**Background**

A provincial disaster-relief agency moves sacks, water and generators by hand, between stores and trucks and over ground where no trolley runs. Its crews lose many days to strained backs. It will tender for a powered hip and back exoskeleton with two hand lines: a worn device that drives both hips in walking and lifting, and takes hand-held loads off the arms.

**Goals**

- Give each hip 36 N m at peak and 17 N m for three minutes on end, at up to 660 degrees a second at the rated torque.
- Carry 12.5 kg at each hand.
- Allow 115 degrees of hip flexion, 20 of extension and 25 of outward leg spread.
- Work for four hours on one battery at three lifts a minute; the crew changes it without tools.
- Fit hip breadths of 330 to 380 mm and thighs of 500 to 580 mm round, set without tools.

**Constraints**

- At most 6.5 kg with battery.
- Nothing may stand out more than 90 mm from the hip, or the arms can't swing.
- The hips must swing freely without power.
- A stop control lies within reach of a hand; a broken wire to it must also stop both drives. The device will be assessed to ISO 13482.
- The supply is 36 V, to suit the agency's charging benches.
- Crews work in rain showers.
- Depots must be able to exchange a complete hip drive with hand tools.
- Volume is 100 a year, at a tender price of up to 6,000 US dollars each.
- The maker is a small machine shop with a sewing room. It has no qualified welder, and can spend 20,000 dollars on tooling in the first year.

# The design

## What 36 N m does to the wearer

The thigh cuff sits 75 + 156 = 231 mm below the hip axis, so the peak torque presses each thigh with 36 / 0.231 = 156 N. Both hips together turn the back frame with 72 N m. The shoulder straps hold it 399 mm above the hip axis, and the pelvis pushes on the back cushion at about 108 mm. The straps then pull with (72 + 312 x 0.108) / 0.291 = 363 N, or 182 N each. I size for 200 N. A hand line carries 12.5 x 9.81 = 123 N.

## A flat drive that lets go

| Choice | Option | Result |
|---|---|---|
| Drive | Flat motor on the hip axis, 8 to 1 | Taken |
| | Small motor there, 50 to 1 | The motor must turn at 5,500 rpm. For the same rotor, the hip feels 50² / 8² = 39 times the inertia, so it isn't free |
| | Motors on the back, cables to the hips | A 40 mm pulley radius needs 900 N in the cable; 90 degrees of sheath at a friction of 0.1 loses 15%, and drags without power |
| Back frame | Two tube spars | Taken: 35 N m at 60 mm above the foot, 64 MPa in the plain tube |
| | One such tube up the middle | 128 MPa there. Even 80 mm below the shoulder bar, a nut hole in its front or rear would have 194 MPa at its edge, or 97 either way, which leaves no fatigue margin. Holes in its sides would avoid this, but the tube takes the battery's place |
| Covers | Nylon powder printing | Taken: no tools |
| | Injection moulding | 13 shapes share 20,000 dollars, or 1,540 a mould, too little for covers of this size |

The bought motor is 88 mm across and 20 long: 2.2 N m at 900 rpm, 4.8 N m at peak. The rated torque asks for a ratio of at least 17 / 2.2 = 7.7, and the speed for at most 5,400 / 660 = 8.2. One planetary stage with a sun of 15 teeth and a fixed ring of 105 gives 8. There is no brake.

## The torque's way to the thigh

| Place | Needed | Available |
|---|---|---|
| Motor and gears, peak | 36 N m | 4.8 x 8 = 38.4 before losses |
| Motor and gears, rated | 17 N m | 2.2 x 8 = 17.6 before losses |
| Side hinge bushes, mean pressure | 24 N m of bending and 12 of twist, since the thigh pushes 74 mm inward, make 27 N m / 16.5 mm / (8 x 8.5 mm) = 24 MPa; I estimate under 50 at the edges | 60 MPa |
| Strut, 25 x 8 mm | about 25 MPa in bending; the twist adds about 100 MPa of shear along the flute | 7075-T6 yields at 500 MPa, or 290 in shear |
| Plain hip tube, 19.05 x 25.4 x 1.6 mm | 42 N m at the start of its bend / 835 mm³ = 50 MPa | 6061-T6 yields at 240 MPa; the 45 N m of twist at lock holes and slot is still to be worked out |

At peak each planet meets the sun with 4.8 / 3 / 0.006 = 267 N, on module 0.8 teeth, so sun and planets are case-hardened. A crossed-roller bearing of 60 x 76 x 8 mm carries the crank alone, which keeps the drum short.

A free side hinge in the crank's fork lets the leg spread from 10 degrees in to 30 out. The cuff tilts 15 degrees each way on a 15 mm pin. The crank meets rubber pads 3 degrees beyond its working range of 25 back and 130 forward.

## A frame without welds

Each spar stands on a milled foot that rings the crossmember and reaches 59 mm into the spar. Both seats are bonded, with 0.4 mm of room for epoxy fore and aft because raw tube strays by 0.2 mm. Three screws also pass through each spar into its foot. The shoulder straps loop round a bar on the spars, so they don't pull on the thin back plate.

## One size for every crew

Each bent hip tube slides 40 mm in the crossmember, in five settings. The drums' inner faces stand 316 to 396 mm apart. A spring plunger locks the setting, and a knob presses a gib on the tube to take up the play. The printed liner slips in dry, so it can be renewed.

## Lines that spare the arms

A 4 mm line runs from a guide on each spar's top to a hook at the wrist. It leaves at 45 degrees, midway between a pull straight down and one level forward, over an eyelet of 8 mm radius. With the load at its very tip, about 50 mm out, the hook has 123 x 50 / 68 mm³ = 90 MPa.

## Power, stop and cables

Ten 18650 cells in series give 36 V and 108 Wh. The pack latches into a closed well on the back. One loom a side carries power and CAN, and bows to follow the width slide. No cable crosses the hip joint, because motor, driver board and read heads all stay on the arm.

The motor is wound for the end of the battery. With 90% used, and 17 N m at 660 degrees a second on both hips, the pack gives 2 x (196 + 45) = 482 W and sags to about 28 V, I estimate. A motor that needs 36 V for 900 rpm at 2.2 N m would then drive the hip at only about 500 degrees a second. With three quarters of the turns it needs 27 V. It takes 7 / 0.75 = 9.3 A at the rated torque and 16 / 0.75 = 21.3 A at peak. The driver's bridge is laid out for 30 A, the motor's plug bears 15 A and 30 at peak, and each motor lead has 0.5 mm² of copper.

The stop button sits on the right drum. A small current through it holds the main drive switch on, so a broken wire cuts both drives. Its second contact turns off the right driver directly. If the main switch fails closed, only software can stop the left drive, so the left driver's empty halt socket must be wired to the button too.

## Pieces and how they are made

At 100 a year I choose processes without injection moulds, and both hips share every gear and motor piece.

| Pieces | Material | Process and what it asks |
|---|---|---|
| Gear housing, motor cup | 6061-T6 | Milled; bores that must align are cut in one set-up |
| Shield, retainer, rotor hub | 6061-T6 | Turned; surfaces that must run true are cut in one chucking |
| Carrier, carrier plate | 7075-T6 | Turned, then milled or drilled |
| Crank, strut, spar feet | 7075-T6 | Milled |
| Cuff pin | 7075-T6 | Turned undersize for its hard anodising |
| Sun, planets | 16MnCr5 | Hobbed, hardened, ground |
| Ring gear | 42CrMo4 | Turned, broached |
| Hinge pin | Stainless 420 | Turned, hardened, ground |
| Crossmember, spars, hip tubes | 6061-T6 | Sawn tube, drilled in jigs; hip tubes bent in temper T4, then aged to T6 |
| Back plate, anchors, shoulder bar, stop block, cuff bracket | 6061-T6 | Laser-cut; strap edges tumbled round |
| Thigh shell; hook | 6061-T6; 5052-H32 | Laser-cut, then rolled or bent |
| Covers, guides, battery case, liner | PA12 | Powder printed; hollows need powder outlets |
| Pads; facings and wraps | Foam; fabric | Cut flat, shaped, laminated |
| Tube collars | Closed-cell EPDM rubber | Cut flat from 3 mm sheet, glued round the drum's tail |
| Boards | FR4 | Etched and placed, then coated |

Motors, bearings, encoders, cells, buckles, plungers, connectors and webbing are bought.

## Building it and opening it again

1. Build the rotor into the motor cup and close it with the shield.
2. Fit output bearing, carrier, ring and planets in the gear housing, then join the motor and fit the driver board.
3. Press on the stop block, fit the shell, crank and hip tube, slide the rubber collar along the tube and glue it to the shell, and close the drum.
4. Bond the feet to the crossmember, slip in liners and gibs, and bond on clamps and spars; add plate, guides, main board and covers.
5. Slide in the arms, pin on the struts, thread the harness and dock the battery.

To exchange a drive, a depot unplugs its loom, takes out knob, plunger and stop screw, and draws out the whole arm with its cuff.

## Check against the brief

| Target | Verdict |
|---|---|
| 36 N m peak | To be tested: it needs 94% from the gears |
| 17 N m for 3 min | To be tested: it needs 97% from the gears. I estimate 4 min before the thermistors turn it down. If the gears give less, a stronger motor is needed |
| 660 degrees a second | To be tested: 900 rpm / 8 gives 675, only 2% to spare, and at the rated torque that too needs 97% from the gears. The motor needs 27 V for it; I estimate 28 V from a nearly empty pack under that load, which must be measured |
| 12.5 kg a hand | Hook met at 90 MPa, as 5052-H32 yields at 160 or more; the whole line to be pull-tested |
| Flexion 115, extension 20, spread 25 degrees | Met: 130, 25 and 30 |
| Four hours, tool-free change | Change met. To be tested: about 4.4 h at an estimated 22 W, with 90% of the 108 Wh used. A pack faded by a tenth falls short, so larger cells or a replacement date must be settled |
| Hips 330 to 380 mm | Met: 316 to 396 |
| Thighs 500 to 580 mm | Met: 472 to 610 |
| 6.5 kg | To be tested: the budget is 5.3 kg, but I estimate up to 6.1 kg as drawn |
| 90 mm from the hip | Met: 78.5 mm from drum face to stop button, and up to 10 mm from hip to drum between two settings, make 88.5 |
| Free without power | To be tested: 8 to 1 and no brake serve it, but the drag must be measured |
| Stop and broken wire | Reach met, at the right hip. To be tested: the circuit is planned for both, but not yet drawn; ISO 13482 to be assessed |
| 36 V | Pack met: 10 x 3.6 V. It charges at 42 V through its own plug; the agency must be asked whether its benches suit both |
| Rain showers | To be tested: the drum and the rear covers under spray. No screw presses the covers' side gaskets between 49 and 265 mm up each spar; a leak there calls for clips. The hip tube leaves the drum through a window, with a gap of about 4 mm on its outer side. Above and below the tube only 0.4 mm is free, so a collar of 3 mm closed-cell rubber, tight round the tube, closes the window from the shell's outside. The battery's lid and the power switch have no seal in the model, and need one |
| Drive exchange | Met: knob, plunger and one screw free the arm |
| No qualified welder | Met: the frame is bonded and screwed, and only the cells' links and end tabs are spot-welded |
| 100 a year, 6,000 dollars, 20,000 for tooling | Not costed; printed covers, shared drives and stock tube serve it, but quotes, also for the ring gear's broach, must be added up before the tender |

One weak spot and one trade-off remain. A rivet-nut hole 60 mm above the foot, 195 mm below the shoulder bar, would have 237 MPa at its edge at peak, I estimate. Each such lift would swing it by 237 / 2 = 119 MPa either way, and 6061-T6 endures about 97, so a spar could crack and give way under load. So no nut sits more than 80 mm below the shoulder bar, where the edge has 237 x 80 / 195 = 97 MPa, or 49 either way. The lower cover is screwed to the feet only, and the upper cover holds its top edge. The smallest fatigue margin in the frame is at the upper screw hole of each foot. About two thirds of the 47 N m there stay in the spar, 58 MPa, and three times that at the hole's edge makes 174, or 87 either way. As this pull never reverses, the spar endures only about 97 x (1 - 87 / 310) = 70 there, so these holes have no margin for endless use. Before release the spars need a thicker wall, with spigots to suit, and a new sum that includes the hand lines' pull. The sum also relies on the bond. So the endurance test must run for a million peak lifts, or 1,400 batteries at 720 lifts each, and these holes are the place to inspect in it. And each stop block is reamed together with its own gear housing, so a spare has to be drilled and reamed through that stripped housing.

design.py (build123d, millimetres) builds the pieces and their assembly, and ends with product, the parts list, where each made piece names the folder of its shop programs. Its other words: bodies: what moves as one, the first standing still; joins: how the copies of a body hold; cables: drawn only; order: each copy with the way it comes from, and how far; show: about six seconds of the product at work; stands: false if it is held, hung or bolted down; mounted: what a wall, door or bench holds; yearly: how many are made in a year; spec: the ratings, loads, sizes and flows of such a product; drives: what moves each axis; tools: tool points with their payload; tolerances: datums, sizes and fits that matter, by piece. Part 1 of 5:

FILE: design.py
"""Powered hip and back exoskeleton with two hand lines. x is the wearer's left, y is backward, z is up."""
from copy import copy
from functools import cache
from math import acos, atan, atan2, cos, degrees, hypot, pi, radians, sin, tan

from build123d import *


# ---- Skeleton. Heights count from the hip axis; pairs are (left, right).
HIP_HEIGHT = 270
HIP_HALF_WIDTH = 158  # to the inner face of a drum, at the narrowest setting
ARM_TILT = 22.5  # the hip arms rise toward the back
SIDE_HINGE_R = 75  # hip axis to side hinge
STRUT_LENGTH = 156  # side hinge to cuff pivot
FLEXION = (0, 6)
ABDUCTION = (0, -3)
FLEXION_RANGE, ABDUCTION_RANGE, CUFF_TILT = (-25, 130), (-10, 30), 15
WIDTH_STEP, WIDTH_STEPS = 10, 4
WIDTH_TRAVEL = WIDTH_STEP * WIDTH_STEPS

# ---- General sizes
LEAD_IN = 0.4
PRESS, SLIP, GLUE_GAP = 0.03, 0.02, 0.03  # interference of a pressed pin, hub or bush; play of a dowel that only locates; play of a glued seat
WALL = 1.6  # printed covers
CLEAR = {2.5: 2.9, 3: 3.4, 4: 4.5, 5: 5.5, 6: 6.6}  # clearance holes
PITCH = {2.5: 0.45, 3: 0.5, 4: 0.7, 5: 0.8, 6: 1}
SINK = {3: 6.72, 4: 8.96}  # ISO 10642 heads
TAPPING_PILOT = 2.3  # for the 2.9 screws in nylon

# ---- Hip drive: z runs outward along the hip axis from the drum's inner face
MODULE, SUN_TEETH, PLANET_TEETH, RING_TEETH = 0.8, 15, 45, 105
SHIFT, BACKLASH, PRESSURE_ANGLE = 0.3, 0.05, 20
RATIO = 1 + RING_TEETH / SUN_TEETH
PLANET_R = MODULE * (SUN_TEETH + PLANET_TEETH) / 2
SUN_OD = MODULE * (SUN_TEETH + 2 + 2 * SHIFT)
PLANET_OD = MODULE * (PLANET_TEETH + 2 - 2 * SHIFT)
RING_ID = MODULE * (RING_TEETH - 1.5 - 2 * SHIFT)  # its tips are shortened, to clear the planets' root fillets
OUTPUT_BORE, OUTPUT_OD, OUTPUT_W = 60, 76, 8  # crossed roller bearing CRBS 608
OUTPUT_JOURNAL_D, OUTPUT_SEAT_D = OUTPUT_BORE + 0.01, OUTPUT_OD - 0.01  # k5 and K6
ROTOR_BORE, ROTOR_OD, ROTOR_W = 10, 19, 5  # ball bearing 6800
JOURNAL_D, ROTOR_SEAT_D = ROTOR_BORE + 0.005, ROTOR_OD + GLUE_GAP  # k5; both outer rings slide in, and are glued under the wave washer's preload
PIN_D, NEEDLE_OD, PLANET_W = 8, 12, 8  # needle bearing HK0808
PLANET_BORE = NEEDLE_OD - 0.02  # N6
THRUST_OD, THRUST_T, END_PLAY = 14, 0.5, 0.1
CRANK_Z, CRANK_ARM_TOP, HOUSING_Z, OUTPUT_Z = 4, 9, 9.5, 12
OUTPUT_TOP = OUTPUT_Z + OUTPUT_W
NIP = 0.1  # both seats are this much shorter than the output bearing, whose width is 8 - 0.075 at least: retainer and crank clamp its rings
SHOULDER_Z, CARRIER_Z = OUTPUT_TOP - NIP, OUTPUT_Z + NIP
CARRIER_TOP, RING_Z, RING_TOP = 21.5, 22.5, 29.5
PLANET_Z = CARRIER_TOP + THRUST_T + END_PLAY
PLATE_Z = PLANET_Z + PLANET_W + THRUST_T + END_PLAY
PLATE_T, WEB_Z, CUP_Z, HOUSING_TOP = 3, 34.4, 36.4, 38
FRONT_BEARING_Z = WEB_Z + 1
HUB_Z, HUB_TOP = FRONT_BEARING_Z + ROTOR_W, 52.4
WAVE_T = 0.5
STACK_Z, STACK_TOP, WINDING = 40, 54, 3
FLOOR_Z, CUP_TOP, BOARD_Z, BOARD_T = 57.5, 59.5, 61.5, 1.6
THERMAL_PAD_T = 1.25 * (BOARD_Z - CUP_TOP)  # the board squeezes it by a fifth
DRIVE_D, HOUSING_D, PILOT_PLAY = 100, 104, 0.04
LIP_D, CLAMP_D = 71, 64.6  # shoulders on the output bearing's outer and inner ring
RECESS_D = 87  # room round the planets
STATOR_OD, STATOR_ID, WINDING_OD, WINDING_ID, AIR_GAP, HUB_D = 88, 63, 84, 66, 0.5, 54
BOSS_D, BOSS_LIP_D, COLLAR_D = 24, 15.5, 12.6
HUB_HOLE_D, HUB_HOLE_R = 14.5, 17
KEY_W, KEY_L, KEYSEAT, KEYWAY_R = 3, 8, 1.8, 6.4  # DIN 6885 key 3 x 3
KEY_Z = (HUB_Z + HUB_TOP) / 2
SUN_Z, SUN_TOP, MAGNET_D, MAGNET_T, MAGNET_SEAT = 21.6, 57.6, 6, 2.5, 0.8  # the magnet is magnetised across, and stands mostly clear of the steel
PLANET_HOLE_D, PLANET_HOLE_R, PLANET_RECESS_W, PLANET_RECESS_ROUND, PLANET_WEB = 5, 11.4, 7, 0.8, 3
POST_D, POST_R, POST_THREAD = 9, 27, 8
TIE_R, TIE_LENGTH, CLOCK_D, CLOCK_LENGTH, CLOCK_DEPTH = 47, 35, 3, 30, 5
SCALLOP_R, SCALLOP_SPAN, SCALLOP_ROUND, SCALLOP_ANGLES = 46.5, 30, 8.5, (30, 150, 210, 330)  # ring gear, shield and motor cup are slim between the tie screws
TIE_THREAD = HOUSING_Z + TIE_LENGTH - CUP_Z + 1
FLANGE_R, FLANGE_PILOT_D, FLANGE_PILOT_H, FLANGE_DOWEL_D = 17.5, 22, 2.5, 4
FLANGE_DOWEL_ANGLES = (60, 300)
STOP_R, STOP_PIN_D, STOP_PIN_L, STOP_DRILL_D, STOP_ANGLES = 43.5, 5, 14, 4.8, (41, 71)  # the housing is drilled for both hands
STOP_T, STOP_ID, STOP_OD, STOP_BOW_ID, STOP_BOW_SPAN = 4.76, 73, 102, 91, 25  # the stop block's bow passes the hip encoder's head
STOP_PAD_L, STOP_PAD_T, STOP_PAD_H, STOP_PAD_X, OVERRUN = 15, 3, 4.5, 37, 3  # the crank meets a pad, of 90 Shore A, this many degrees past the range
ANGLE_RING_OD, ANGLE_RING_T, ANGLE_RING_PLAY, ANGLE_GAP = 70, 2.5, 0.1, 0.6  # absolute encoder of the hip's own angle
HEAD_X, HEAD_L, HEAD_W, HEAD_T, HEAD_SCREWS = 33, 10, 22, 4.5, ((40, 8), (40, -8))
HEAD_LEAD_ANGLE = SCALLOP_ANGLES[0]  # its lead runs up through the whole stack in a braided sleeve
HOUSING_POCKETS = ((21, 28), (100, 109), (131, 169))
POCKET_R, POCKET_W, POCKET_DEPTH = 45.5, 8.5, 8
TONGUE_Z, TUBE_Z, CHEEK_TOP, TONGUE_END, CHEEK_START, CHEEK_T, TONGUE_FILLET = 16, 23, 34, 92, 61.5, 4.5, 8
TUBE_BOLTS, SHELL_SCREWS = (66, 84), ((75, 8), (75, -8))
CUP_SLIM_D, CUP_STEP_Z, CUP_SLOPE = 93, 49, 3.5
RIB_W, BOARD_SCREW_R, COVER_SCREW_R = 7, 29.5, 41.5
LEAD_R, LEAD_PITCH, LEAD_SLOT_W = 37.5, 3.5, 4
MOTOR_LEADS = [(k - 1.5) * LEAD_PITCH for k in range(4)]  # three phases and the winding's thermistor
DRIVER_D, DRIVER_HOLE_D, POWER_SOCKET_X, PHASE_SOCKET_X = 68, 2.7, 14, -16
LINK_W, LINK_Y, LINK_CORNER = 47, 40, 3  # a lobe beside the bridge carries the DC link's capacitors
COARSE, POWER_SOCKET_W, PHASE_SOCKET_W = (11, 5.2, 9), 16, 12  # length and height of a socket, and how far its plug stands out
SIGNAL_LEADS = ((0, -1, 0.8), (0, 1, 0.8))  # place along and across a socket, and hole
POWER_LEADS = ((0, -4.5, 1.8), (0, 0.5, 1.8), (1, 4.8, 0.8), (-1, 4.8, 0.8))  # XT30 (2+2): the power pins 5 apart, the signal pair beside them
PHASE_LEADS = ((0, 3.5, 1.7), (0, 0, 1.7), (0, -3.5, 1.7))
FINE, FINE_PITCH = (5.5, 3.5, 2.5), 1.25  # likewise, for the sensors and the keypad
FINE_SOCKETS = {"Encoder": (3, (23, 12.5, 0)), "Thermistor": (2, (-23, 10.5, 180)), "Keypad": (5, (12, -24, 295)), "Halt": (2, (26, -12.5, 0))}  # poles; x, y, heading

# ---- Drum covers. Rows: height, drum radius, centre and radius of the tail that runs into the arm
CAP_R, CAP_TOP, CAP_EDGE = 56, 13.2, 10
SEAM_Z, DRUM_R, WAIST_R = 50, 58, 100
SHELL_ROWS = ((TONGUE_Z - WALL, 56.8, 99, 20), (20, DRUM_R, 101, 22), (31, DRUM_R, 102, 22), (42, DRUM_R, 98, 22), (SEAM_Z, DRUM_R, 90, 22))
COVER_ROWS = (SHELL_ROWS[-1], (56, 56.6, 80, 22), (67, 46.5, 51, 21), (69, 42, 39, 19))  # a band, a facet and a bevel
SEAM_W, SEAM_DEPTH = 1.2, 0.6  # a groove marks the seam of shell and cover
NICK_R, NICK_W, NICK_SPAN, NICK_DEPTH = 51.5, 2.4, (36, 62), 0.8  # a blind slot in the facet, above the panel
PANEL_L, PANEL_W, PANEL_CORNER, PANEL_H, PANEL_RIM, PANEL_SINK = 68, 58, 15, 3, 2.5, 0.8
PANEL_Z = COVER_ROWS[-1][0] + PANEL_H - PANEL_SINK
POD_X, POD_D, POD_Z, GUARD_H, STOP_BUTTON_D = 78, 28, 68, 6, 16  # the stop button sits on the right drum, under the wearer's hand
KEYPAD_L, KEYPAD_W, KEYPAD_T, KEY_D, KEY_PITCH, KEYPAD_TAIL_Y = 44, 26, 1, 12, 24, -10  # on the right drum's panel
PILLAR_D, PILLAR_T, LIP_H, LIP_T = 8.4, 2.2, 3, 1.2
INLET_AT, INLET_WAY = (80, 35, 29), (0.5, 0.72, -0.48)
INLET_D, POTTING_GAP, INLET_BOSS_D = 12, 0.2, 18
TUBE_COLLAR_T, TUBE_COLLAR_W, TUBE_COLLAR_H = 3, 34, 33  # it covers the hip tube's window, and laps the shell round it

BOX_CORNER = 1.5  # inside the hip tubes and spars
TUBE_W, TUBE_H, TUBE_WALL = 19.05, 25.4, 1.6
TUBE_START, TUBE_BEND_START, TUBE_BEND_R, TUBE_LEG = 56, 100, 57, 132  # the leg runs on for 6 mm or more behind its last lock hole and its stop slot
TUBE_FLATS, TUBE_FLATS_END, CHANNEL_PLAY = 25.1, 94, 0.1  # its end is milled to fit between the gear housing's cheeks
TUBE_MID = TUBE_Z + TUBE_W / 2
TUBE_REACH = TUBE_BEND_START + TUBE_BEND_R
TUBE_END_X = HIP_HALF_WIDTH + TUBE_MID - TUBE_BEND_R - TUBE_LEG
CROSS_W, CROSS_H, CROSS_WALL, CROSS_LENGTH = 25.4, 31.75, 1.6, 244
BOND_GAP, BOND_LEAD_IN, BOND_PORT_D = 0.4, 0.6, 2  # both sides together, between a raw tube, which strays by 0.2, and what is bonded in it or on it
LINER_START, LINER_FLANGE_T, LINER_FIT, LINER_PLAY = 3, 2, 0.5, 0.4  # its play in the crossmember and round the hip tube, which slides in it over 80 mm or more
TUBE_AHEAD = (LINER_FIT + LINER_PLAY) / 2  # the clamp takes up both: tube and liner lie against the crossmember's front wall
ARM_REACH = TUBE_REACH + TUBE_AHEAD
CLAMP_X, CLAMP_L, CLAMP_WALL, CLAMP_THREAD, CLAMP_THREAD_L, CLAMP_SCREW_L, CLAMP_KNOB_D = 113, 18, 2.5, 6, 7, 12, 25
GIB_L, GIB_W, GIB_T, GIB_CORNER, GIB_PLAY = 11, 20.6, 4.76, 2.5, 0.4
PLUNGER_X, PLUNGER_D, PLUNGER_THREAD, PLUNGER_THREAD_L, PLUNGER_STROKE = 51, 5, 8, 5, 5  # plunger GN 822
SLIDE_SLOT_W, ACCESS_D = 3.8, 10

# ---- Thigh link
LUG_R, LUG_T, FORK_GAP, FORK_PLAY, FORK_ROOT, FORK_RELIEF, FORK_FLARE = 9, 7.5, 27.4, 0.4, 59.5, 3.4, 0.8
SPRING_H, SPRING_SQUEEZE = 0.8, 0.25  # a disc spring DIN 2093 B 16 outside the fork draws the pin's shoulder against the strut with 300 N, and damps the side hinge
DAMPER_BORE, DAMPER_CORD, DAMPER_GAP = 17, 2, 1.6  # an O-ring under the knob damps the cuff's pivot
FORK_W = FORK_GAP + 2 * LUG_T
HINGE_Z = CRANK_Z + LUG_R
HINGE_D, HINGE_SHOULDER_D, HINGE_HEAD_D, HINGE_HEAD_T, HINGE_HEAD_GAP = 8, 12, 15, 2, 0.5
HINGE_SOCKET, HINGE_SOCKET_DEPTH, HINGE_SOCKET_HOLE = 5.1, 4.5, 6  # a 5 mm key holds the pin while its screw is turned
BRIDGE_GAP = 9  # side hinge to the face that stops the strut
STRUT_W, STRUT_T, EYE_R, HORN_R, HORN_ROUND, STRUT_FOOT, STRUT_NECK = 25, 8, 8.5, 10.5, 1.5, 27, 22
STRUT_FOOT_ROUND = 8
FLUTE_W, FLUTE_DEPTH, FLUTE_SPAN = 15, 5, (36, 134)
BUSH_WALL, BUSH_FLANGE_T, BUSH_PLAY = 1, 1, 0.06  # steel-backed PTFE, which bears 60 MPa as it swings; the peak torque gives under 50 at the edges, in hinge and pivot alike
BUSH_CHAMFER = 1  # a seat's mouth clears the radius under the flange of a wrapped bush to ISO 3547-1
HINGE_BUSH_L, HINGE_BUSH_FLANGE_D, PIVOT_BUSH_FLANGE_D = 9.5, 15, 23
PIVOT_D, PIVOT_BOSS_D, PIVOT_BOSS_H, KNOB_D, KNOB_T = 15, 22, 3, 21, 3.5
PIVOT_PLAY, PIVOT_COAT = 0.03, 0.03  # the pin is 15 f7 over its hard anodising, half of which grows outward
PIVOT_FLATS, PIVOT_FLATS_L, PIVOT_SEAT_DEPTH, PIVOT_SEAT_PLAY, PIVOT_SEAT_CORNER = 13, 1.8, 1.5, 0.12, 1.6  # the pin's end is keyed in the bracket
PIVOT_SCREW, PIVOT_SCREW_L = 6, 12  # at 8 N m it presses that end with 8 kN; 4.8 keep it shut at the peak torque
PIN_THREAD, CUFF_PIN_THREAD = 11, 10.5
TILT_PEG_D, TILT_PEG_R = 4, 19
BRACKET_T, BRACKET_H, BRACKET_FRONT, BRACKET_BACK, BRACKET_SLOT_Y, BRACKET_SLOT_W = 4.76, 66, 36, 30, 21.5, 5
BRACKET_X = -(STRUT_T / 2 + BUSH_FLANGE_T)
BRACKET_SCREWS = tuple((y, z) for y in (-20.5, -30) for z in (-9, 9))
THIGH_SHELL_T, THIGH_SHELL_H, THIGH_SHELL_START = 3.04, 54, 14
THIGH_SHELL_X = BRACKET_X - BRACKET_T
THIGH_R1, THIGH_FRONT, THIGH_R2, THIGH_WRAP, THIGH_TAB = 56, 16, 66, 22, 22
CUFF_LOOP_WRAP, CUFF_LOOP_L, CUFF_BUCKLE_WRAP, SLEEVE_START = 38, 26, 78, 32
THIGH_BACK = ((-152, 44), (-118, 76), (-72, 84), (-30, 70))  # the strap's way round the back of the thigh
THIGH_SPARE = 165  # the strap's spare end lets the cuff out from 472 round to 610
THIGH_PAD_T, THIGH_PAD_H, SLEEVE_T, SLEEVE_H, BINDING_T, BINDING_W = 6, 78, 3, 72, 0.6, 8

SPAR_W, SPAR_WALL, SPAR_LENGTH, SPAR_FOOT_X, SPAR_LEAN = 19.05, 1.6, 400, 45, 11
SPAR_FOOT_Y = ARM_REACH * cos(radians(ARM_TILT)) - CROSS_H / 2 * sin(radians(ARM_TILT))
SPAR_FOOT_Z = ARM_REACH * sin(radians(ARM_TILT)) + CROSS_H / 2 * cos(radians(ARM_TILT))
BACK_Y = SPAR_FOOT_Y - SPAR_W / 2
ANCHOR_SCREWS, PLATE_SCREWS, SHOULDER_SCREWS, COVER_SCREWS, GUIDE_SCREWS = (32, 66), (250,), (330,), (49, 265, 315), (372, 390)  # along a spar; between foot and 250 it bends too much for a nut's hole
# A foot's spigot carries 60 N m at 110 MPa; where it ends, the spar has 85 MPa and neither weld nor hole
FOOT_X, FOOT_L, FOOT_WALL, FOOT_CORNER, FOOT_CROWN, FOOT_FILLET, FOOT_NECK_Z = 40, 22, 3, 4.5, 6.5, 5, 84
SPIGOT_W, SPIGOT_D, SPIGOT_TOP, SPAR_START_Z = 13.4, SPAR_W - 2 * SPAR_WALL - BOND_GAP, 148, 90.5
BACK_T, BACK_BOTTOM, BACK_TOP = 1.21, 88, 419
ANCHOR_T, ANCHOR_BAR, ANCHOR_EDGE, SLOT_W = 3.04, 7, 7, 3
BELT_SLOT, FLANK_SLOT = (79, 108, 25), (83, 151, 0)  # x, height, and a lean that sets the slot square to its strap
COVER_BOTTOM, COVER_SPLIT, COVER_TOP, COVER_SIDE = 92, 252, 416, 18
COVER_LAP, GASKET_W, GASKET_T, GASKET_GAP = 4, 4, 1.5, 1  # the covers are sealed at the top and the sides, and drain at the bottom
DRAIN_W, DRAIN_L, DRAIN_PITCH, DRAINS, DRAIN_Z = 2.5, 16, 6, 9, 14  # slots in the lower cover's underside let water and the buzzer's sound out
COVER_SHOULDER, COVER_ROUND = 0.8, 0.42  # shares of the depth
LOWER_ROWS = ((COVER_BOTTOM, 32), (112, 39), (150, 43), (200, 43), (COVER_SPLIT, 40))  # height, depth
UPPER_ROWS = (LOWER_ROWS[-1], (310, 37), (370, 35), (COVER_TOP, 31))
RIVET_NUT_D, RIVET_HEAD_D, RIVET_NUT_L, RIVET_NUT_GRIP, FRAME_HOLE_D, WELL_D = 6, 7, 8.5, 3, 5, 8.6  # countersunk M4 rivet nuts in the spars, and the holes of what is screwed to them
MAIN_W, MAIN_H, MAIN_Z, MAIN_HOLE_X, MAIN_HOLE_Y, MAIN_HOLE_D, STANDOFF_H = 92, 70, 192, 41, 30, 3.2, 8
MAIN_SOCKETS = {"left hip": (-24, -18, 180), "right hip": (24, -18, 0), "battery": (-22, 20, 90)}  # x, y, heading
STOP_SOCKET, SWITCH_SOCKET, SIGNAL_SOCKET_W = (0, -20, 270), (24, 20, 90), 7
SWITCH_AT, CONTROL_DEPTH, SWITCH_BODY, PANEL_PLAY = (0, 222), 38, (19, 12.7), 0.3
OUTLET_AT, OUTLET_WAY = (80, 172, 33), (0.84, 0.3, 0.45)
GUIDE_ROWS = ((358, -13, 22, 26, 0), (372, -16, 25, 29, 0), (394, -24, 26, 32, 4), (414, -31, 26, 34, 12), (425, -31, 25, 32, 17), (431, -25, 19, 22, 18))  # along the spar, from x, to x, depth, slant
GUIDE_BAR, GUIDE_BAR_D, GUIDE_BAR_L = (-8, -8, 420), 5, 40
GUIDE_SEAM_W, GUIDE_SEAM_DEPTH = 1, 0.8  # round its cap
GUIDE_WALL, GUIDE_PLAY, GUIDE_VENT_D, GUIDE_VENT_AT = 2.4, 0.5, 9, (4, 377)  # it is hollow, and its powder leaves by the spar's socket
LINE_D, LINE_BORE, LINE_STOP_D, LINE_STOP_AT = 4, 4.6, 8, 18
# The line leaves in the middle of the ways that it is pulled, from straight down to level and forward, over a trumpet that bends it round five times its thickness
EYELET_AT, EYELET_TILT, EYELET_BOSS_D, EYELET_BOSS_L = (18, -21, 371), 45, 21, 22
EYELET_BEND_R, EYELET_FLARE, EYELET_RIM_R, EYELET_THROAT, EYELET_SHANK_D, EYELET_SHANK_L = 8, 75, 1, 4, 10, 8
CUSHION_T, CUSHION_ROWS = 14, ((78, 66), (172, 66), (226, 56), (372, 82))  # height, half width

# ---- Battery
CELL_D, CELL_L, CELL_CAP_D, CELL_RIM_D, CELL_PITCH, CELL_ROWS, CELL_FIRST_Y = 18.4, 65, 8, 12, 19.6, 5, -33.6  # flat-topped, for welding
INSULATOR_T, INSULATOR_BORE = 0.2, 11
HOLDER_T, HOLDER_BORE, HOLDER_FLOOR_X, HOLDER_LIP, LINK_PLAY = 6, 18.7, 32.7, 1, 0.5  # room for IEC 18650 at its largest, 18.6 x 65.2, with its insulator
HOLDER_X = HOLDER_FLOOR_X + HOLDER_LIP
PACK_W, PACK_H, PACK_SPLIT, PACK_T, PACK_CORNER, PACK_WALL, PACK_LEAD_IN, PACK_Z = 74, 132, 32, 44.4, 8, 2, 1.5, 338
PACK_SCREWS = tuple((x, y) for x in (-30, 30) for y in (-60.3, 60.3))
LATCH_W, LATCH_T, LATCH_GAP, BARB, BARB_Z = 18, 3.2, 4, 1.2, 27  # a latch lets go at 10 N; pressed against the pack, it draws its barb back by 1.6
DOCK_W, DOCK_H, DOCK_T, DOCK_Y, DOCK_FLANGE, BLADE_L, PACK_PLAY = 24, 10, 7, -58, 3, 5, 0.3
WELL_GAP, WELL_RIM, WELL_RIM_Z, LATCH_GUARD_T, LATCH_GUARD_REACH = 3.4, 3, 40, 2.4, 5  # the gap under the well takes the plate's nuts and the dock's flange and leads
BMS_W, BMS_H, BMS_T, BMS_Y = 48, 34, 4, -47.5
TAB_W, TAB_T, END_TAB_L = 10, 0.3, 12

# ---- Slack in the leads: point and heading
LOOM_BOW = (((134, 184, 206), (0.6, -0.45, 0.65)), ((140, 150, 226), (0.1, -1, -0.1)), ((150, 108, 180), (0.2, -0.5, -1)))  # it gives the width its 40 mm
SERVICE_LOOP = (((48, 160, 13), (0, -1, 0.1)), ((37, 124, 15), (-0.45, -1, 0.1)), ((20, 113, 21), (-1, 0.1, 0.5)), ((15, 135, 29), (0.5, 1, 0.15)), ((48, 160, 27), (1, 0.45, -0.1)))
DOCK_LOOP = (((20, 252, 6), (1, -0.15, 0.3)), ((50, 252, 18), (0.2, 0.2, 1)), ((28, 258, 29), (-1, 0, 0)), ((-12, 255, 21), (-1, -0.6, -0.4)))
SWITCH_LOOP = (((34, 240, 16), (1, 0, 0.4)), ((44, 222, 26), (0, -1, 0.2)), ((32, 190, 31), (-1, -0.8, 0)), ((5, 192, 30), (-0.7, 1, -0.2)))
POD_LOOP = (((72, -16, 46), (0.6, 0.3, 0.4)), ((96, -8, 47), (1, 0.8, 0)), ((92, 11, 46), (-1, 0.2, 0)), ((81, 4, 45), (-0.6, -0.9, 0)))
HALT_LOOP = (((70, 10, 46), (-0.6, 0.8, 0)), ((62, 14, 52), (-0.3, -0.1, 1)), ((60, 3, 61), (-0.1, -1, 0.1)), ((50, -12, 63), (-1, -0.4, 0.1)))
KEYPAD_LOOP = (((2, -16, 68), (-0.6, -1, 0)), ((-12, -30, 67), (-0.3, -1, -0.1)), ((2, -41, 64), (1, -0.1, -0.1)), ((15, -37, 64), (0.4, 1, 0.1)))

WEB_T, BAR_D = 1.2, 4.7
LOOP = (BAR_D + 0.1 + WEB_T) / 2  # a strap's middle runs this far from the middle of a buckle's bar
BELT_W, STRAP_W, CHEST_W = 38, 25, 15
LAP, HEM_L = 1.5, 12  # a loaded end lies back on its strap for this many widths, under a box stitch
PAD_T, FACE_T, FACE_SHARE = 8, 1, 0.84
SHOULDER_BAR_W, SHOULDER_BAR_T, SHOULDER_BAR_EAR, SHOULDER_BAR_HORN, SHOULDER_X, PAD_SPACER_L = 9, 6.35, 12, 4, 67, 2
SHOULDER_LOOP_R, SHOULDER_LOOP_CORNER = (SHOULDER_BAR_T + FACE_T) / 2 + 0.2, 1.6
PAD_Y = BACK_Y - BACK_T - PAD_SPACER_L - SHOULDER_BAR_T / 2 - SHOULDER_LOOP_R - FACE_T / 2 - PAD_T / 2
BELT_FRONT, BELT_Z, BUCKLE_X, BELT_LEAD_X, GLIDE_AT, GLIDE_LENGTH, GLIDE_TAB = -124, 136, -8, (50, 58), 35, 32, 18
LIFTER_OFFSET, SLIDER_OFFSET, CHEST_BUCKLE_GAP, CHEST_SPARE = 12, -10, 66, 80
KEEPER_L, KEEPER_T, CHEST_KEEPER_AT = 10, 0.8, 20  # elastic loops hold the spare ends down
TAIL_FOLDS, TAIL_TURN, TAIL_LEANS, TAIL_LENGTHS, FOLD_RISE = (26, 31), 12, (4, 4), (170, 196), 5.4  # the belt's spare ends fold over and hang down
# The runs of the left straps: point, the way across the strap, width
SHOULDER_ROWS = (((SHOULDER_X, PAD_Y, 380), (1, 0, 0), 60), ((SHOULDER_X, PAD_Y, 446), (1, 0.01, -0.19), 60), ((84, 82, 480), (1, 0, -0.24), 62), ((100, 22, 486), (1, 0, -0.25), 64),
    ((113, -30, 463), (1, 0.05, -0.15), 64), ((120, -66, 418), (1, 0.1, 0), 62), ((125, -74, 358), (1, 0.37, 0.06), 60), ((133, -51, 292), (1, 0.56, 0.09), 54),
    ((139, -19, 232), (1, 0.6, 0.1), 36))
LIFTER_TAIL_ROWS = (((137, -90, 384), (1, 0.19, 0), STRAP_W), ((138, -90, 317), None, STRAP_W))
LIFTER_WAY = ((117, 68, 496), (120, 10, 493))
FLANK_WAY = ((136, 82, 155), (136, 48, 166), (145, 24, 163))
FLANK_TAIL_WAY = ((147, 10, 170), (153, 11, 134), (162, -7, 108), (140, -15, -13), (148, -38, -135))  # over the belt, and down between hip and drum
BELT_WAY = ((121, 100, 89), (135, 64, 86), (143, 6, 94), (129, -70, 119), (103, -101, 131))
LOCK_LENGTH, LOCK_FIXED_X, LOCK_FREE_X, LOCK_TAB_X = 36, -14, -2, 9.5
BUCKLE_T = 2 * LOOP + WEB_T
BUCKLE_BAR = {BELT_W: 24, CHEST_W: 15}  # middle of a buckle to its bars
CUFF_R, CUFF_T, CUFF_L, WRAP_W = 36.5, 6, 64, 46
CUFF_START, CUFF_SPAN, WRAP_STEP_R, WRAP_TAB = 90, 310, 12, 110  # degrees from the palm; it opens flat, and closes on wrists of 170 to 220 round
TAPE_W, TAPE_T, LOOP_TAPE_SPAN, HOOK_TAPE_SPAN = 38, 1.2, 140, 90  # hook-and-loop
HOOK_W, HOOK_T, HOOK_SHANK, HOOK_TOE, HOOK_ANGLE, HOOK_BEND_R, HOOK_SLOT_X, HOOK_DROOP, GRIP_T = 44, 3.04, 62, 46, 123, 6, 8, 27, 2  # hung from its slot, it keeps a free 32 mm handle in its crook
LINE_RUNS = ((((156, 100, 320), (0.15, -0.3, -1)), ((186, 22, 150), (0.5, -0.5, -0.7))), (((-156, 100, 320), (-0.15, -0.3, -1)), ((-176, -10, 170), (0, -0.7, -0.7))))
WRISTS = (((281, -62, 119), (0.85, -0.46, -0.22), (-0.29, 0.18, -0.84)), ((-143, -174, 28), (0, -0.26, -1), (-0.1, 1, 0)))  # middle, toward the hand, toward the palm


# ======================================================================= Sketches and shared features
def half_section(points):
    """The (radius, z) outline of a turned piece, ready to revolve about Z."""
    with BuildSketch(Plane.XZ) as section:
        with BuildLine():
            Polyline(*points, close=True)
        make_face()
    return section.sketch


def ring_section(bore, outside, z0, z1, edge=LEAD_IN):
    a, b = bore / 2, outside / 2
    inner = [(a + edge, z1), (a, z1 - edge), (a, z0 + edge), (a + edge, z0)] if bore else [(0, z1), (0, z0)]
    return [(b - edge, z0), (b, z0 + edge), (b, z1 - edge), (b - edge, z1), *inner]


def polar(radius, angle):
    return radius * cos(radians(angle)), radius * sin(radians(angle))


def circle_of(radius, count, start=0):
    return [polar(radius, start + 360 * k / count) for k in range(count)]


def drilled(d, depth, point_d=None, sink=0):
    """The cutter for a hole that enters at the origin and runs toward -Z. A tapped blind hole goes on at the tap drill's size; sink is a countersink's diameter."""
    mouth = [(sink / 2, 0), (d / 2, (d - sink) / 2)] if sink else [(d / 2, 0)]
    floor = [(0, -depth)]
    if point_d:
        below = depth + 4 * (d - point_d)
        floor = [(point_d / 2, -depth), (point_d / 2, -below)] * (point_d < d) + [(0, -below - 0.3 * point_d)]
    with BuildPart(mode=Mode.PRIVATE) as cutter:
        revolve(half_section([(0, 0), *mouth, (d / 2, -depth), *floor]), Axis.Z)
    return cutter.part


def holes(cutter, points, z, from_below=False):
    """A copy of the cutter at each point, entering at height z."""
    return [Pos(x, y, z) * Rot(180 * from_below, 0, 0) * cutter for x, y in points]


def gear_outline(teeth, shift, tip_d, root_d, thinning, start=0):
    """Involute teeth round the origin, the first one on the angle start."""
    pitch_r = MODULE * teeth / 2
    alpha = radians(PRESSURE_ANGLE)
    base_r = pitch_r * cos(alpha)

    def half_angle(r):
        roll = acos(min(base_r / r, 1))
        return degrees((MODULE * (pi / 2 + 2 * shift * tan(alpha)) - thinning) / (2 * pitch_r) + tan(alpha) - alpha - tan(roll) + roll)

    low = max(base_r, root_d / 2)
    radii = [low, (2 * low + tip_d / 2) / 3, tip_d / 2]
    edges = []
    for k in range(teeth):
        middle, step = start + 360 * k / teeth, 360 / teeth
        rising, falling = ([polar(r, middle + way * half_angle(r)) for r in radii] for way in (-1, 1))
        feet = [polar(root_d / 2, middle + a) for a in (-half_angle(low), half_angle(low), step - half_angle(low))]
        edges += [Edge.make_three_point_arc(*rising), Edge.make_line(rising[-1], falling[-1]), Edge.make_three_point_arc(*falling[::-1]), Edge.make_line(*feet[1:])]
        if low > root_d / 2:
            edges += [Edge.make_line(feet[0], rising[0]), Edge.make_line(falling[0], feet[1])]
    return Face(Wire(edges))


def teardrop(z, radius, tail_x, tail_r):
    """A drum's outline with the tail that runs into the hip arm."""
    a, b = radius + WAIST_R, tail_r + WAIST_R
    x = (a * a - b * b + tail_x * tail_x) / (2 * tail_x)
    waist, tail, flip = Vector(x, (a * a - x * x) ** 0.5), Vector(tail_x, 0), lambda p: Vector(p.X, -p.Y)
    on_drum, on_tail = waist * (radius / a), tail + (waist - tail) * (tail_r / b)
    hollow = waist + ((on_drum + on_tail) / 2 - waist).normalized() * WAIST_R
    with BuildSketch(Plane.XY.offset(z)) as outline:
        with BuildLine():
            ThreePointArc(on_drum, (-radius, 0), flip(on_drum))
            ThreePointArc(flip(on_drum), flip(hollow), flip(on_tail))
            ThreePointArc(flip(on_tail), (tail_x + tail_r, 0), on_tail)
            ThreePointArc(on_tail, hollow, on_drum)
        make_face()
    return outline.sketch


def rounded(plane, length, width, corner):
    with BuildSketch(plane) as outline:
        RectangleRounded(length, width, corner)
    return outline.sketch


def disc(plane, d):
    with BuildSketch(plane) as outline:
        Circle(d / 2)
    return outline.sketch


def mirrored(piece):
    """The right-hand piece of a pair."""
    with BuildPart() as right:
        add(piece)
        mirror(about=Plane.XZ, mode=Mode.REPLACE)
    return right.part


def other_side(plane):
    """Where the right-hand piece of a pair lies."""
    flip = lambda v: Vector(-v.X, v.Y, v.Z)
    return Plane(flip(plane.origin), flip(plane.x_dir), flip(plane.z_dir))


class Folded:
    """A blank along X with bends across it. Runs are (flat length, angle, outer radius); bends go toward +Z."""

    def __init__(self, thick, width, runs, end):
        self.thick, self.width, self.bends, self.flats = thick, width, [], []
        x, place = 0, Location()
        for flat, angle, outer in (*runs, (end, 0, 0)):
            self.flats.append((x, x + flat, place))
            x += flat
            if angle:
                inner = outer - thick
                k = 0.5 if inner > 3 * thick else 0.43 if inner > thick else 0.38
                allowance = radians(angle) * (inner + k * thick)
                self.bends.append((x, allowance, angle, inner, k))
                place = place * Pos(x, 0, outer) * Rot(0, -angle, 0) * Pos(-x - allowance, 0, -outer)
                x += allowance
        self.length = x

    def blank(self, corner, slots=()):
        """The flat outline, with a webbing slot (x, length) for each strap."""
        with BuildSketch() as flat:
            RectangleRounded(self.length, self.width, corner, align=(Align.MIN, Align.CENTER))
            for x, length in slots:
                with Locations((x % self.length, 0)):
                    SlotOverall(length, SLOT_W, rotation=90, mode=Mode.SUBTRACT)
        return flat.sketch

    def formed(self, blank):
        with BuildPart() as piece:
            for x0, x1, place in self.flats:
                zone = Pos((x0 + x1) / 2, 0) * Face.make_rect(x1 - x0, 2 * self.width)
                extrude(place * (blank & zone), self.thick, dir=Plane(place).z_dir)
            for (x, _, angle, inner, _), (_, _, place) in zip(self.bends, self.flats):
                section = Face.make_rect(self.width, self.thick, Plane((x, 0, self.thick / 2), (0, 1, 0), (1, 0, 0)))
                revolve(place * section, Axis((x, 0, inner + self.thick), (0, -1, 0)).located(place), angle)
        return piece.part

    def at(self, flat, x):
        """The middle of the sheet, x from the start of that flat."""
        x0, _, place = self.flats[flat]
        return place * Pos(x0 + x, 0, self.thick / 2)


class Band:
    """A strap that runs through rows (point, way across, width, and how far the bend may reach): flat stretches with a rolled bend at each point.
    Where a row names no way across, the fold lies as it does in straight webbing. A stretch is a list of stations (left edge, right edge, normal) on the middle of the strap."""
    MOST_SKEW, MOST_RADIUS = 50, 160

    def __init__(self, rows, thick, least_flat=None):
        self.thick = thick
        points, widths = [Vector(r[0]) for r in rows], [r[2] for r in rows]
        ways = [(b - a).normalized() for a, b in zip(points, points[1:])]
        normals, folds = [ways[0].cross(Vector(rows[0][1])).normalized()], []
        for before, way, row in zip(ways, ways[1:], rows[1:]):
            side = normals[-1].cross(before)
            fold = normals[-1].cross(way.cross(Vector(row[1])) if row[1] else way - before)
            skew = max(-self.MOST_SKEW, min(self.MOST_SKEW, degrees(atan(fold.dot(before) / fold.dot(side)))))
            folds.append(side * cos(radians(skew)) + before * sin(radians(skew)))
            normals.append(way.cross(folds[-1]).normalized())
        sides = [n.cross(w) for n, w in zip(normals, ways)]
        folds = [sides[0], *folds, sides[-1]]
        room = []  # how far a bend may run into each stretch
        for k, way in enumerate(ways):
            lean = [folds[j].dot(way) / folds[j].dot(sides[k]) * widths[j] / 2 for j in (k, k + 1)]
            square = min(folds[j].dot(sides[k]) for j in (k, k + 1))
            room.append((((points[k + 1] - points[k]).length - abs(lean[1] - lean[0])) * square - 1.1 * (least_flat or thick)) / 2)

        def station(k, j, back):
            square = folds[j].dot(sides[k])
            middle, half = points[j] + ways[k] * (back / square), folds[j] * (widths[j] / 2 / square)
            return middle + half, middle - half, normals[k]

        self.stretches, self.bends, last = [], [], station(0, 0, 0)
        for j in range(1, len(ways)):
            angle = degrees(atan2(normals[j - 1].cross(normals[j]).dot(folds[j]), normals[j - 1].dot(normals[j])))
            radius = min(min(room[j - 1], room[j], *rows[j][3:]) / tan(radians(abs(angle)) / 2), self.MOST_RADIUS)
            back = radius * tan(radians(abs(angle)) / 2)
            start, end = station(j - 1, j, -back), station(j, j, back)
            axis = Axis(start[0] - normals[j - 1] * (radius if angle > 0 else -radius), folds[j])
            steps = max(4, round(abs(angle) / 15))
            bend = [start]
            for i in range(1, steps):
                turn = lambda v: v.rotate(Axis((0, 0, 0), folds[j]), angle * i / steps)
                edges = [axis.position + turn(a - axis.position) + folds[j] * ((b - a).dot(folds[j]) * i / steps) for a, b in zip(start[:2], end[:2])]
                bend.append((*edges, turn(start[2])))
            self.stretches += [[last, start], [*bend, end]]
            self.bends.append((-angle, radius))
            last = end
        self.stretches.append([last, station(len(ways) - 1, len(ways), 0)])

    def layer(self, first, last, thick, width, side):
        """A second strap that lies on one side (1 or -1) of this one, from one flat to another; width gives its width from this one's."""
        other, lift = copy(self), side * (self.thick + thick) / 2
        other.thick = thick
        other.bends = [(angle, radius - lift * (1 if angle > 0 else -1)) for angle, radius in self.bends[first:last]]
        other.stretches = [[(a + n * lift + (b - a) * (1 - width) / 2, b + n * lift + (a - b) * (1 - width) / 2, n) for a, b, n in stretch] for stretch in self.stretches[2 * first:2 * last + 1]]
        return other

    def having(self, stretches, bends):
        other = copy(self)
        other.stretches, other.bends = stretches, bends
        return other

    def backward(self):
        return self.having([[(b, a, n) for a, b, n in stretch[::-1]] for stretch in self.stretches[::-1]], self.bends[::-1])

    def joined(self, other):
        """This strap's last flat runs on into the other's first."""
        return self.having([*self.stretches[:-1], [self.stretches[-1][0], other.stretches[0][1]], *other.stretches[1:]], self.bends + other.bends)

    def lapped(self, length):
        """The strap ends in a loop, and its end lies back on it for this length, round any bends."""
        k, start, stretches, bends = len(self.stretches) - 9, self.stretches[-1][0], self.stretches[:-1], self.bends[:]
        lift = (start[0] - self.stretches[k][0][0]).dot(self.stretches[k][0][2])
        above = lambda a, b, n: (a + n * lift, b + n * lift, -n)
        while True:
            end = above(*self.stretches[k][0])
            run = (end[0] + end[1] - start[0] - start[1]) / 2
            if run.length >= length:
                break
            (angle, radius), bend = self.bends[k // 2 - 1], [above(*station) for station in self.stretches[k - 1][::-1]]
            stretches += [[start, end], bend]
            bends.append((-angle, radius - lift * (1 if angle > 0 else -1)))
            length, start, k = length - run.length - radians(abs(angle)) * radius, bend[-1], k - 2
        way = run.normalized()
        cut = max((start[0] + start[1]).dot(way) / 2 + length, *[p.dot(way) + 2 * self.thick for p in start[:2]])
        return self.having([*stretches, [start, (*[p + (q - p) * ((cut - p.dot(way)) / (q - p).dot(way)) for p, q in zip(start[:2], end)], start[2])]], bends)

    def lapped_first(self, length):
        return self.backward().lapped(length).backward()

    def hemmed(self, toward):
        """Its end is turned over to that side and stitched down."""
        a, b, normal = self.stretches[-1][-1]
        side, radius, angle = 1 if normal.dot(Vector(toward)) > 0 else -1, 1.55 * self.thick, 191
        centre, turn = a + normal * side * radius, lambda v, share: v.rotate(Axis((0, 0, 0), b - a), side * angle * share)
        bend = [(centre + turn(a - centre, k / 12), centre + turn(b - centre, k / 12), turn(normal, k / 12)) for k in range(13)]
        run = turn((a - b).normalized().cross(normal), 1) * HEM_L
        return self.having([*self.stretches, bend, [bend[-1], (bend[-1][0] + run, bend[-1][1] + run, bend[-1][2])]], [*self.bends, (side * angle, radius)])

    def plane(self, flat, share=0.5, lift=0):
        """On the middle of a flat: x along the strap, z its normal."""
        (a, b, normal), (c, d, _) = self.stretches[::2][flat]
        start, end = (a + b) / 2, (c + d) / 2
        return Plane(start + (end - start) * share + normal * lift, end - start, normal)

    @property
    def width(self):
        a, b, _ = self.stretches[0][0]
        return (a - b).length

    @property
    def length(self):
        return sum(((c + d - a - b) / 2).length for stretch in self.stretches for (a, b, _), (c, d, _) in zip(stretch, stretch[1:]))

    @property
    def place(self):
        return self.plane(0, 0, -self.thick / 2)

    def solid(self):
        """The strap, with its first flat on the XY plane."""
        local, faces, h = self.place.to_local_coords, [], self.thick / 2
        section = lambda a, b, n: Wire.make_polygon([local(p) for p in (a - n * h, b - n * h, b + n * h, a + n * h)])
        for stretch in self.stretches:
            faces += Shell.make_loft([section(*s) for s in stretch], ruled=len(stretch) == 2).faces()
        faces += [Face(section(*self.stretches[0][0])), Face(section(*self.stretches[-1][-1]))]
        return Solid(Shell(faces)).fix()


def loop_rows(bar, width, tail, lead, top=3, thick=WEB_T, loop=LOOP, corner=LOOP):
    """Rows of a strap that comes along -x under the bar at this plane's origin, turns round it and lies down on itself again."""
    closed, slope = -loop + thick + 0.1, top + 7
    points = ((lead, -loop, max(lead - slope - tail, 3)), (-loop, -loop, corner), (-loop, loop, corner), (top, loop, LOOP), (slope, closed, 2), (slope + tail, closed, tail / 2))
    return [(bar.from_local_coords((x, 0, z)), bar.y_dir, width, reach) for x, z, reach in points]


def lying(points, width):
    """Rows of straight webbing through these points."""
    return [(at, None, width) for at in points]


def running_on(rows):
    """The webbing runs on straight from the last of these rows."""
    at, _, *more = rows[-1]
    return [*rows[:-1], (at, None, *more)]


def on(plane, x=0, y=0, z=0, turn=0):
    """A plane that is shifted along its own axes and turned about its normal."""
    return Plane(plane.location * Pos(x, y, z) * Rot(0, 0, turn))


# ======================================================================= Hip drive: both hips share these pieces
TIE_POINTS, CLOCK_POINTS = circle_of(TIE_R, 6), circle_of(TIE_R, 2, 90)
STOP_POINTS = [polar(STOP_R, way * a) for a in STOP_ANGLES for way in (1, -1)]

PLANET_POINTS, POST_POINTS = circle_of(PLANET_R, 3), circle_of(POST_R, 3, 60)
FLANGE_POINTS, FLANGE_DOWEL_POINTS = circle_of(FLANGE_R, 6, 30), [polar(FLANGE_R, a) for a in FLANGE_DOWEL_ANGLES]
BOARD_POINTS, COVER_POINTS = circle_of(BOARD_SCREW_R, 4, 45), circle_of(COVER_SCREW_R, 4, 45)
PLANET_HOLE_POINTS, HUB_HOLE_POINTS = circle_of(PLANET_HOLE_R, 8), circle_of(HUB_HOLE_R, 6, 30)
HEAD_LEAD_POINT = polar(TIE_R, HEAD_LEAD_ANGLE)
PILOT_R = (DRIVE_D - PILOT_PLAY) / 2
CHANNEL_W = TUBE_FLATS + CHANNEL_PLAY


def tie_holes(z):
    """The six tie screws and the two dowels that pass through the whole stack."""
    return holes(drilled(CLEAR[3], 30), TIE_POINTS, z) + holes(drilled(CLOCK_D + SLIP, 30), CLOCK_POINTS, z)


def head_lead_hole(z):
    return holes(drilled(CLEAR[3], 30), [HEAD_LEAD_POINT], z)


def scallop_cuts():
    with BuildSketch(mode=Mode.PRIVATE) as cuts:
        for middle in SCALLOP_ANGLES:
            SlotArc(Edge.make_circle(SCALLOP_R + SCALLOP_ROUND, start_angle=middle - SCALLOP_SPAN / 2, end_angle=middle + SCALLOP_SPAN / 2), 2 * SCALLOP_ROUND)
    return cuts.sketch


def scalloped():
    """The outline of ring gear, shield and motor cup: lands on the pilot's circle, and slim between them."""
    with BuildSketch() as outline:
        Circle(PILOT_R)
        add(scallop_cuts(), mode=Mode.SUBTRACT)
    return outline.sketch


def housing_outline():
    with BuildSketch() as outline:
        Circle(HOUSING_D / 2)
        Rectangle(TONGUE_END, CHANNEL_W + 2 * CHEEK_T, align=(Align.MIN, Align.CENTER))
        fillet(outline.vertices().filter_by_position(Axis.X, 1, HOUSING_D / 2), TONGUE_FILLET)
    return outline.sketch


def housing_pockets():
    with BuildSketch() as pockets:
        for a, b in (*HOUSING_POCKETS, *((-b, -a) for a, b in HOUSING_POCKETS)):
            SlotArc(Edge.make_circle(POCKET_R, start_angle=a, end_angle=b), POCKET_W)
    return pockets.sketch


def cheeks():
    with BuildSketch() as walls:
        with Locations(*[((CHEEK_START + TONGUE_END) / 2, way * (CHANNEL_W + CHEEK_T) / 2) for way in (1, -1)]):
            Rectangle(TONGUE_END - CHEEK_START, CHEEK_T)
    return walls.sketch


def make_gear_housing():
    bore, pilot = OUTPUT_SEAT_D / 2, DRIVE_D / 2
    with BuildPart() as housing:
        extrude(disc(Plane.XY.offset(HOUSING_Z), HOUSING_D), HOUSING_TOP - HOUSING_Z)
        extrude(Pos(0, 0, TONGUE_Z) * housing_outline(), TUBE_Z - TONGUE_Z)
        extrude(Pos(0, 0, TUBE_Z) * cheeks(), CHEEK_TOP - TUBE_Z)  # the hip tube lies between them
        revolve(half_section([(0, 0), (LIP_D / 2, 0), (LIP_D / 2, OUTPUT_Z), (bore, OUTPUT_Z), (bore, SHOULDER_Z - LEAD_IN), (bore + LEAD_IN, SHOULDER_Z), (pilot, SHOULDER_Z),
                              (pilot, HOUSING_TOP - LEAD_IN), (pilot + LEAD_IN, HOUSING_TOP), (0, HOUSING_TOP)]), Axis.Z, mode=Mode.SUBTRACT)
        extrude(Pos(0, 0, HOUSING_Z) * housing_pockets(), POCKET_DEPTH, mode=Mode.SUBTRACT)
        add(holes(drilled(CLEAR[3], 11, sink=SINK[3]), TIE_POINTS, HOUSING_Z, True), mode=Mode.SUBTRACT)
        add(holes(drilled(CLOCK_D - PRESS, 11), CLOCK_POINTS, HOUSING_Z, True), mode=Mode.SUBTRACT)
        add(holes(drilled(2.5, 11), HEAD_SCREWS, HOUSING_Z, True) + head_lead_hole(OUTPUT_TOP), mode=Mode.SUBTRACT)
        add(holes(drilled(STOP_PIN_D - PRESS, 11), STOP_POINTS, HOUSING_Z, True), mode=Mode.SUBTRACT)
        add(holes(drilled(5, 8), [(x, 0) for x in TUBE_BOLTS], TUBE_Z) + holes(drilled(3, 8), SHELL_SCREWS, TUBE_Z), mode=Mode.SUBTRACT)
    return housing.part


RETAINER_SECTION = [(LIP_D / 2, OUTPUT_TOP), (PILOT_R - LEAD_IN, OUTPUT_TOP), (PILOT_R, OUTPUT_TOP + LEAD_IN), (PILOT_R, RING_Z), (RECESS_D / 2, RING_Z), (RECESS_D / 2, CARRIER_TOP), (LIP_D / 2, CARRIER_TOP)]


def make_bearing_retainer():
    with BuildPart() as retainer:
        revolve(half_section(RETAINER_SECTION), Axis.Z)
        add(tie_holes(RING_Z) + head_lead_hole(RING_Z), mode=Mode.SUBTRACT)
    return retainer.part


RING_SECTION = [(RING_ID / 2, RING_Z), *ring_section(0, 2 * PILOT_R, RING_Z, RING_TOP)[:4], (RING_ID / 2, RING_TOP)]


def ring_spaces():
    return gear_outline(RING_TEETH, -SHIFT, MODULE * (RING_TEETH + 2.5 - 2 * SHIFT), RING_ID, -BACKLASH)


def make_ring_gear():
    with BuildPart() as ring:
        revolve(half_section([(0, RING_Z), *RING_SECTION[1:-1], (0, RING_TOP)]), Axis.Z)
        extrude(ring_spaces(), RING_TOP, dir=(0, 0, 1), mode=Mode.SUBTRACT)
        extrude(scalloped(), RING_TOP, mode=Mode.INTERSECT)
        add(tie_holes(RING_TOP), mode=Mode.SUBTRACT)
    return ring.part


PLANET_RECESS = (PLANET_W - PLANET_WEB) / 2


def make_planet():
    with BuildPart() as planet:
        extrude(gear_outline(PLANET_TEETH, -SHIFT, PLANET_OD, PLANET_OD - 4.5 * MODULE, BACKLASH), PLANET_W, dir=(0, 0, 1))
        add(holes(drilled(PLANET_BORE, PLANET_W, sink=NEEDLE_OD + 2 * LEAD_IN), [(0, 0)], PLANET_W), mode=Mode.SUBTRACT)
        for z in (0, PLANET_W):
            revolve(rounded(on(Plane.XZ, PLANET_HOLE_R, z), PLANET_RECESS_W, 2 * PLANET_RECESS, PLANET_RECESS_ROUND), Axis.Z, mode=Mode.SUBTRACT)
        add(holes(drilled(PLANET_HOLE_D, PLANET_W), PLANET_HOLE_POINTS, PLANET_W), mode=Mode.SUBTRACT)
    return planet.part


SEAT_D = MAGNET_D + 0.1
SUN_SECTION = [(0, SUN_Z), (SUN_OD / 2 - 0.8, SUN_Z), (SUN_OD / 2, SUN_Z + 0.8), (SUN_OD / 2, WEB_Z - 1), (COLLAR_D / 2, WEB_Z - 0.2), (COLLAR_D / 2, FRONT_BEARING_Z), (JOURNAL_D / 2, FRONT_BEARING_Z),
               (JOURNAL_D / 2, SUN_TOP - LEAD_IN), (JOURNAL_D / 2 - LEAD_IN, SUN_TOP), (SEAT_D / 2, SUN_TOP), (SEAT_D / 2, SUN_TOP - MAGNET_SEAT), (0, SUN_TOP - MAGNET_SEAT)]


def key_outline(x):
    with BuildSketch(Plane.YZ.offset(x)) as outline:
        with Locations((0, KEY_Z)):
            SlotOverall(KEY_L, KEY_W, rotation=90)
    return outline.sketch


def make_sun_shaft():
    with BuildPart() as sun:
        revolve(half_section(SUN_SECTION), Axis.Z)
        gaps = Face(Wire.make_circle(SUN_OD), [gear_outline(SUN_TEETH, SHIFT, SUN_OD + 0.1, SUN_OD - 4.5 * MODULE, BACKLASH).outer_wire()])
        extrude(gaps, FRONT_BEARING_Z, dir=(0, 0, 1), mode=Mode.SUBTRACT)
        extrude(key_outline(ROTOR_BORE / 2 - KEYSEAT), KEY_W, mode=Mode.SUBTRACT)
    return sun.part


CARRIER_SECTION = [(FLANGE_PILOT_D / 2 + LEAD_IN, CARRIER_Z), (OUTPUT_JOURNAL_D / 2 - LEAD_IN, CARRIER_Z), (OUTPUT_JOURNAL_D / 2, CARRIER_Z + LEAD_IN), (OUTPUT_JOURNAL_D / 2, OUTPUT_TOP), (CLAMP_D / 2, OUTPUT_TOP),
                   (CLAMP_D / 2, CARRIER_TOP), (FLANGE_PILOT_D / 2, CARRIER_TOP), (FLANGE_PILOT_D / 2, CARRIER_Z + LEAD_IN)]


def carrier_posts():
    with BuildSketch(Plane.XY.offset(CARRIER_TOP)) as posts:
        with Locations(*POST_POINTS):
            Circle(POST_D / 2)
    return posts.sketch


def make_carrier():
    with BuildPart() as carrier:
        revolve(half_section(CARRIER_SECTION), Axis.Z)
        extrude(carrier_posts(), PLATE_Z - CARRIER_TOP)
        add(holes(drilled(3, POST_THREAD, 2.5), POST_POINTS, PLATE_Z), mode=Mode.SUBTRACT)
        add(holes(drilled(PIN_D - PRESS, 10, sink=PIN_D + 2 * LEAD_IN), PLANET_POINTS, CARRIER_TOP), mode=Mode.SUBTRACT)
        add(holes(drilled(4, 10), FLANGE_POINTS, CARRIER_TOP) + holes(drilled(FLANGE_DOWEL_D - PRESS, 10), FLANGE_DOWEL_POINTS, CARRIER_TOP), mode=Mode.SUBTRACT)
    return carrier.part


PLATE_SECTION = ring_section(30, CLAMP_D, PLATE_Z, PLATE_Z + PLATE_T)


def make_carrier_plate():
    with BuildPart() as plate:
        revolve(half_section(PLATE_SECTION), Axis.Z)
        add(holes(drilled(PIN_D + SLIP, PLATE_T), PLANET_POINTS, PLATE_Z + PLATE_T), mode=Mode.SUBTRACT)
        add(holes(drilled(CLEAR[3], PLATE_T, sink=SINK[3]), POST_POINTS, PLATE_Z + PLATE_T), mode=Mode.SUBTRACT)
    return plate.part


SHIELD_SECTION = [(RECESS_D / 2, RING_TOP), (PILOT_R - LEAD_IN, RING_TOP), (PILOT_R, RING_TOP + LEAD_IN), (PILOT_R, CUP_Z), (BOSS_D / 2, CUP_Z), (BOSS_D / 2, HUB_Z - 0.2), (ROTOR_SEAT_D / 2 + LEAD_IN, HUB_Z - 0.2),
                  (ROTOR_SEAT_D / 2, HUB_Z - 0.2 - LEAD_IN), (ROTOR_SEAT_D / 2, FRONT_BEARING_Z), (BOSS_LIP_D / 2, FRONT_BEARING_Z), (BOSS_LIP_D / 2, WEB_Z), (RECESS_D / 2, WEB_Z)]


def make_motor_shield():
    """The wall between gears and motor, with the rotor's front bearing."""
    with BuildPart() as shield:
        revolve(half_section(SHIELD_SECTION), Axis.Z)
        extrude(scalloped(), HUB_Z, mode=Mode.INTERSECT)
        add(tie_holes(CUP_Z), mode=Mode.SUBTRACT)
    return shield.part


HUB_BORE = JOURNAL_D - PRESS
HUB_SECTION = [(HUB_BORE / 2 + LEAD_IN, HUB_Z), (COLLAR_D / 2, HUB_Z), (COLLAR_D / 2, HUB_Z + 0.6), *ring_section(0, HUB_D - 0.06, HUB_Z + 0.6, HUB_TOP - 0.6)[:4], (COLLAR_D / 2, HUB_TOP - 0.6), (COLLAR_D / 2, HUB_TOP),
               (HUB_BORE / 2, HUB_TOP), (HUB_BORE / 2, HUB_Z + LEAD_IN)]


def make_rotor_hub():
    with BuildPart() as hub:
        revolve(half_section(HUB_SECTION), Axis.Z)
        add(holes(drilled(HUB_HOLE_D, 20), HUB_HOLE_POINTS, HUB_TOP), mode=Mode.SUBTRACT)
        Box(KEYWAY_R, KEY_W, HUB_TOP, align=(Align.MIN, Align.CENTER, Align.MIN), mode=Mode.SUBTRACT)
    return hub.part


BOSS_Z, REAR_SEAT_TOP = HUB_TOP + 0.2, HUB_TOP + ROTOR_W + WAVE_T
CUP_OUTSIDE = [(PILOT_R - LEAD_IN, CUP_Z), (PILOT_R, CUP_Z + LEAD_IN), (PILOT_R, CUP_STEP_Z), (CUP_SLIM_D / 2, CUP_STEP_Z + CUP_SLOPE), (CUP_SLIM_D / 2, CUP_TOP)]
CUP_RELIEF_D = WINDING_OD + 2
CUP_INSIDE = [(BOSS_LIP_D / 2, CUP_TOP), (BOSS_LIP_D / 2, REAR_SEAT_TOP), (ROTOR_SEAT_D / 2, REAR_SEAT_TOP), (ROTOR_SEAT_D / 2, BOSS_Z + LEAD_IN), (ROTOR_SEAT_D / 2 + LEAD_IN, BOSS_Z), (BOSS_D / 2, BOSS_Z), (BOSS_D / 2, FLOOR_Z),
              (CUP_RELIEF_D / 2, FLOOR_Z), (CUP_RELIEF_D / 2, STACK_TOP), (STATOR_OD / 2, STACK_TOP), (STATOR_OD / 2, CUP_Z + LEAD_IN), (STATOR_OD / 2 + LEAD_IN, CUP_Z)]


def cup_ribs():
    with BuildSketch() as ribs:
        with PolarLocations((BOARD_SCREW_R + COVER_SCREW_R) / 2, 4, 45):
            SlotCenterToCenter(COVER_SCREW_R - BOARD_SCREW_R, RIB_W)
    return ribs.sketch
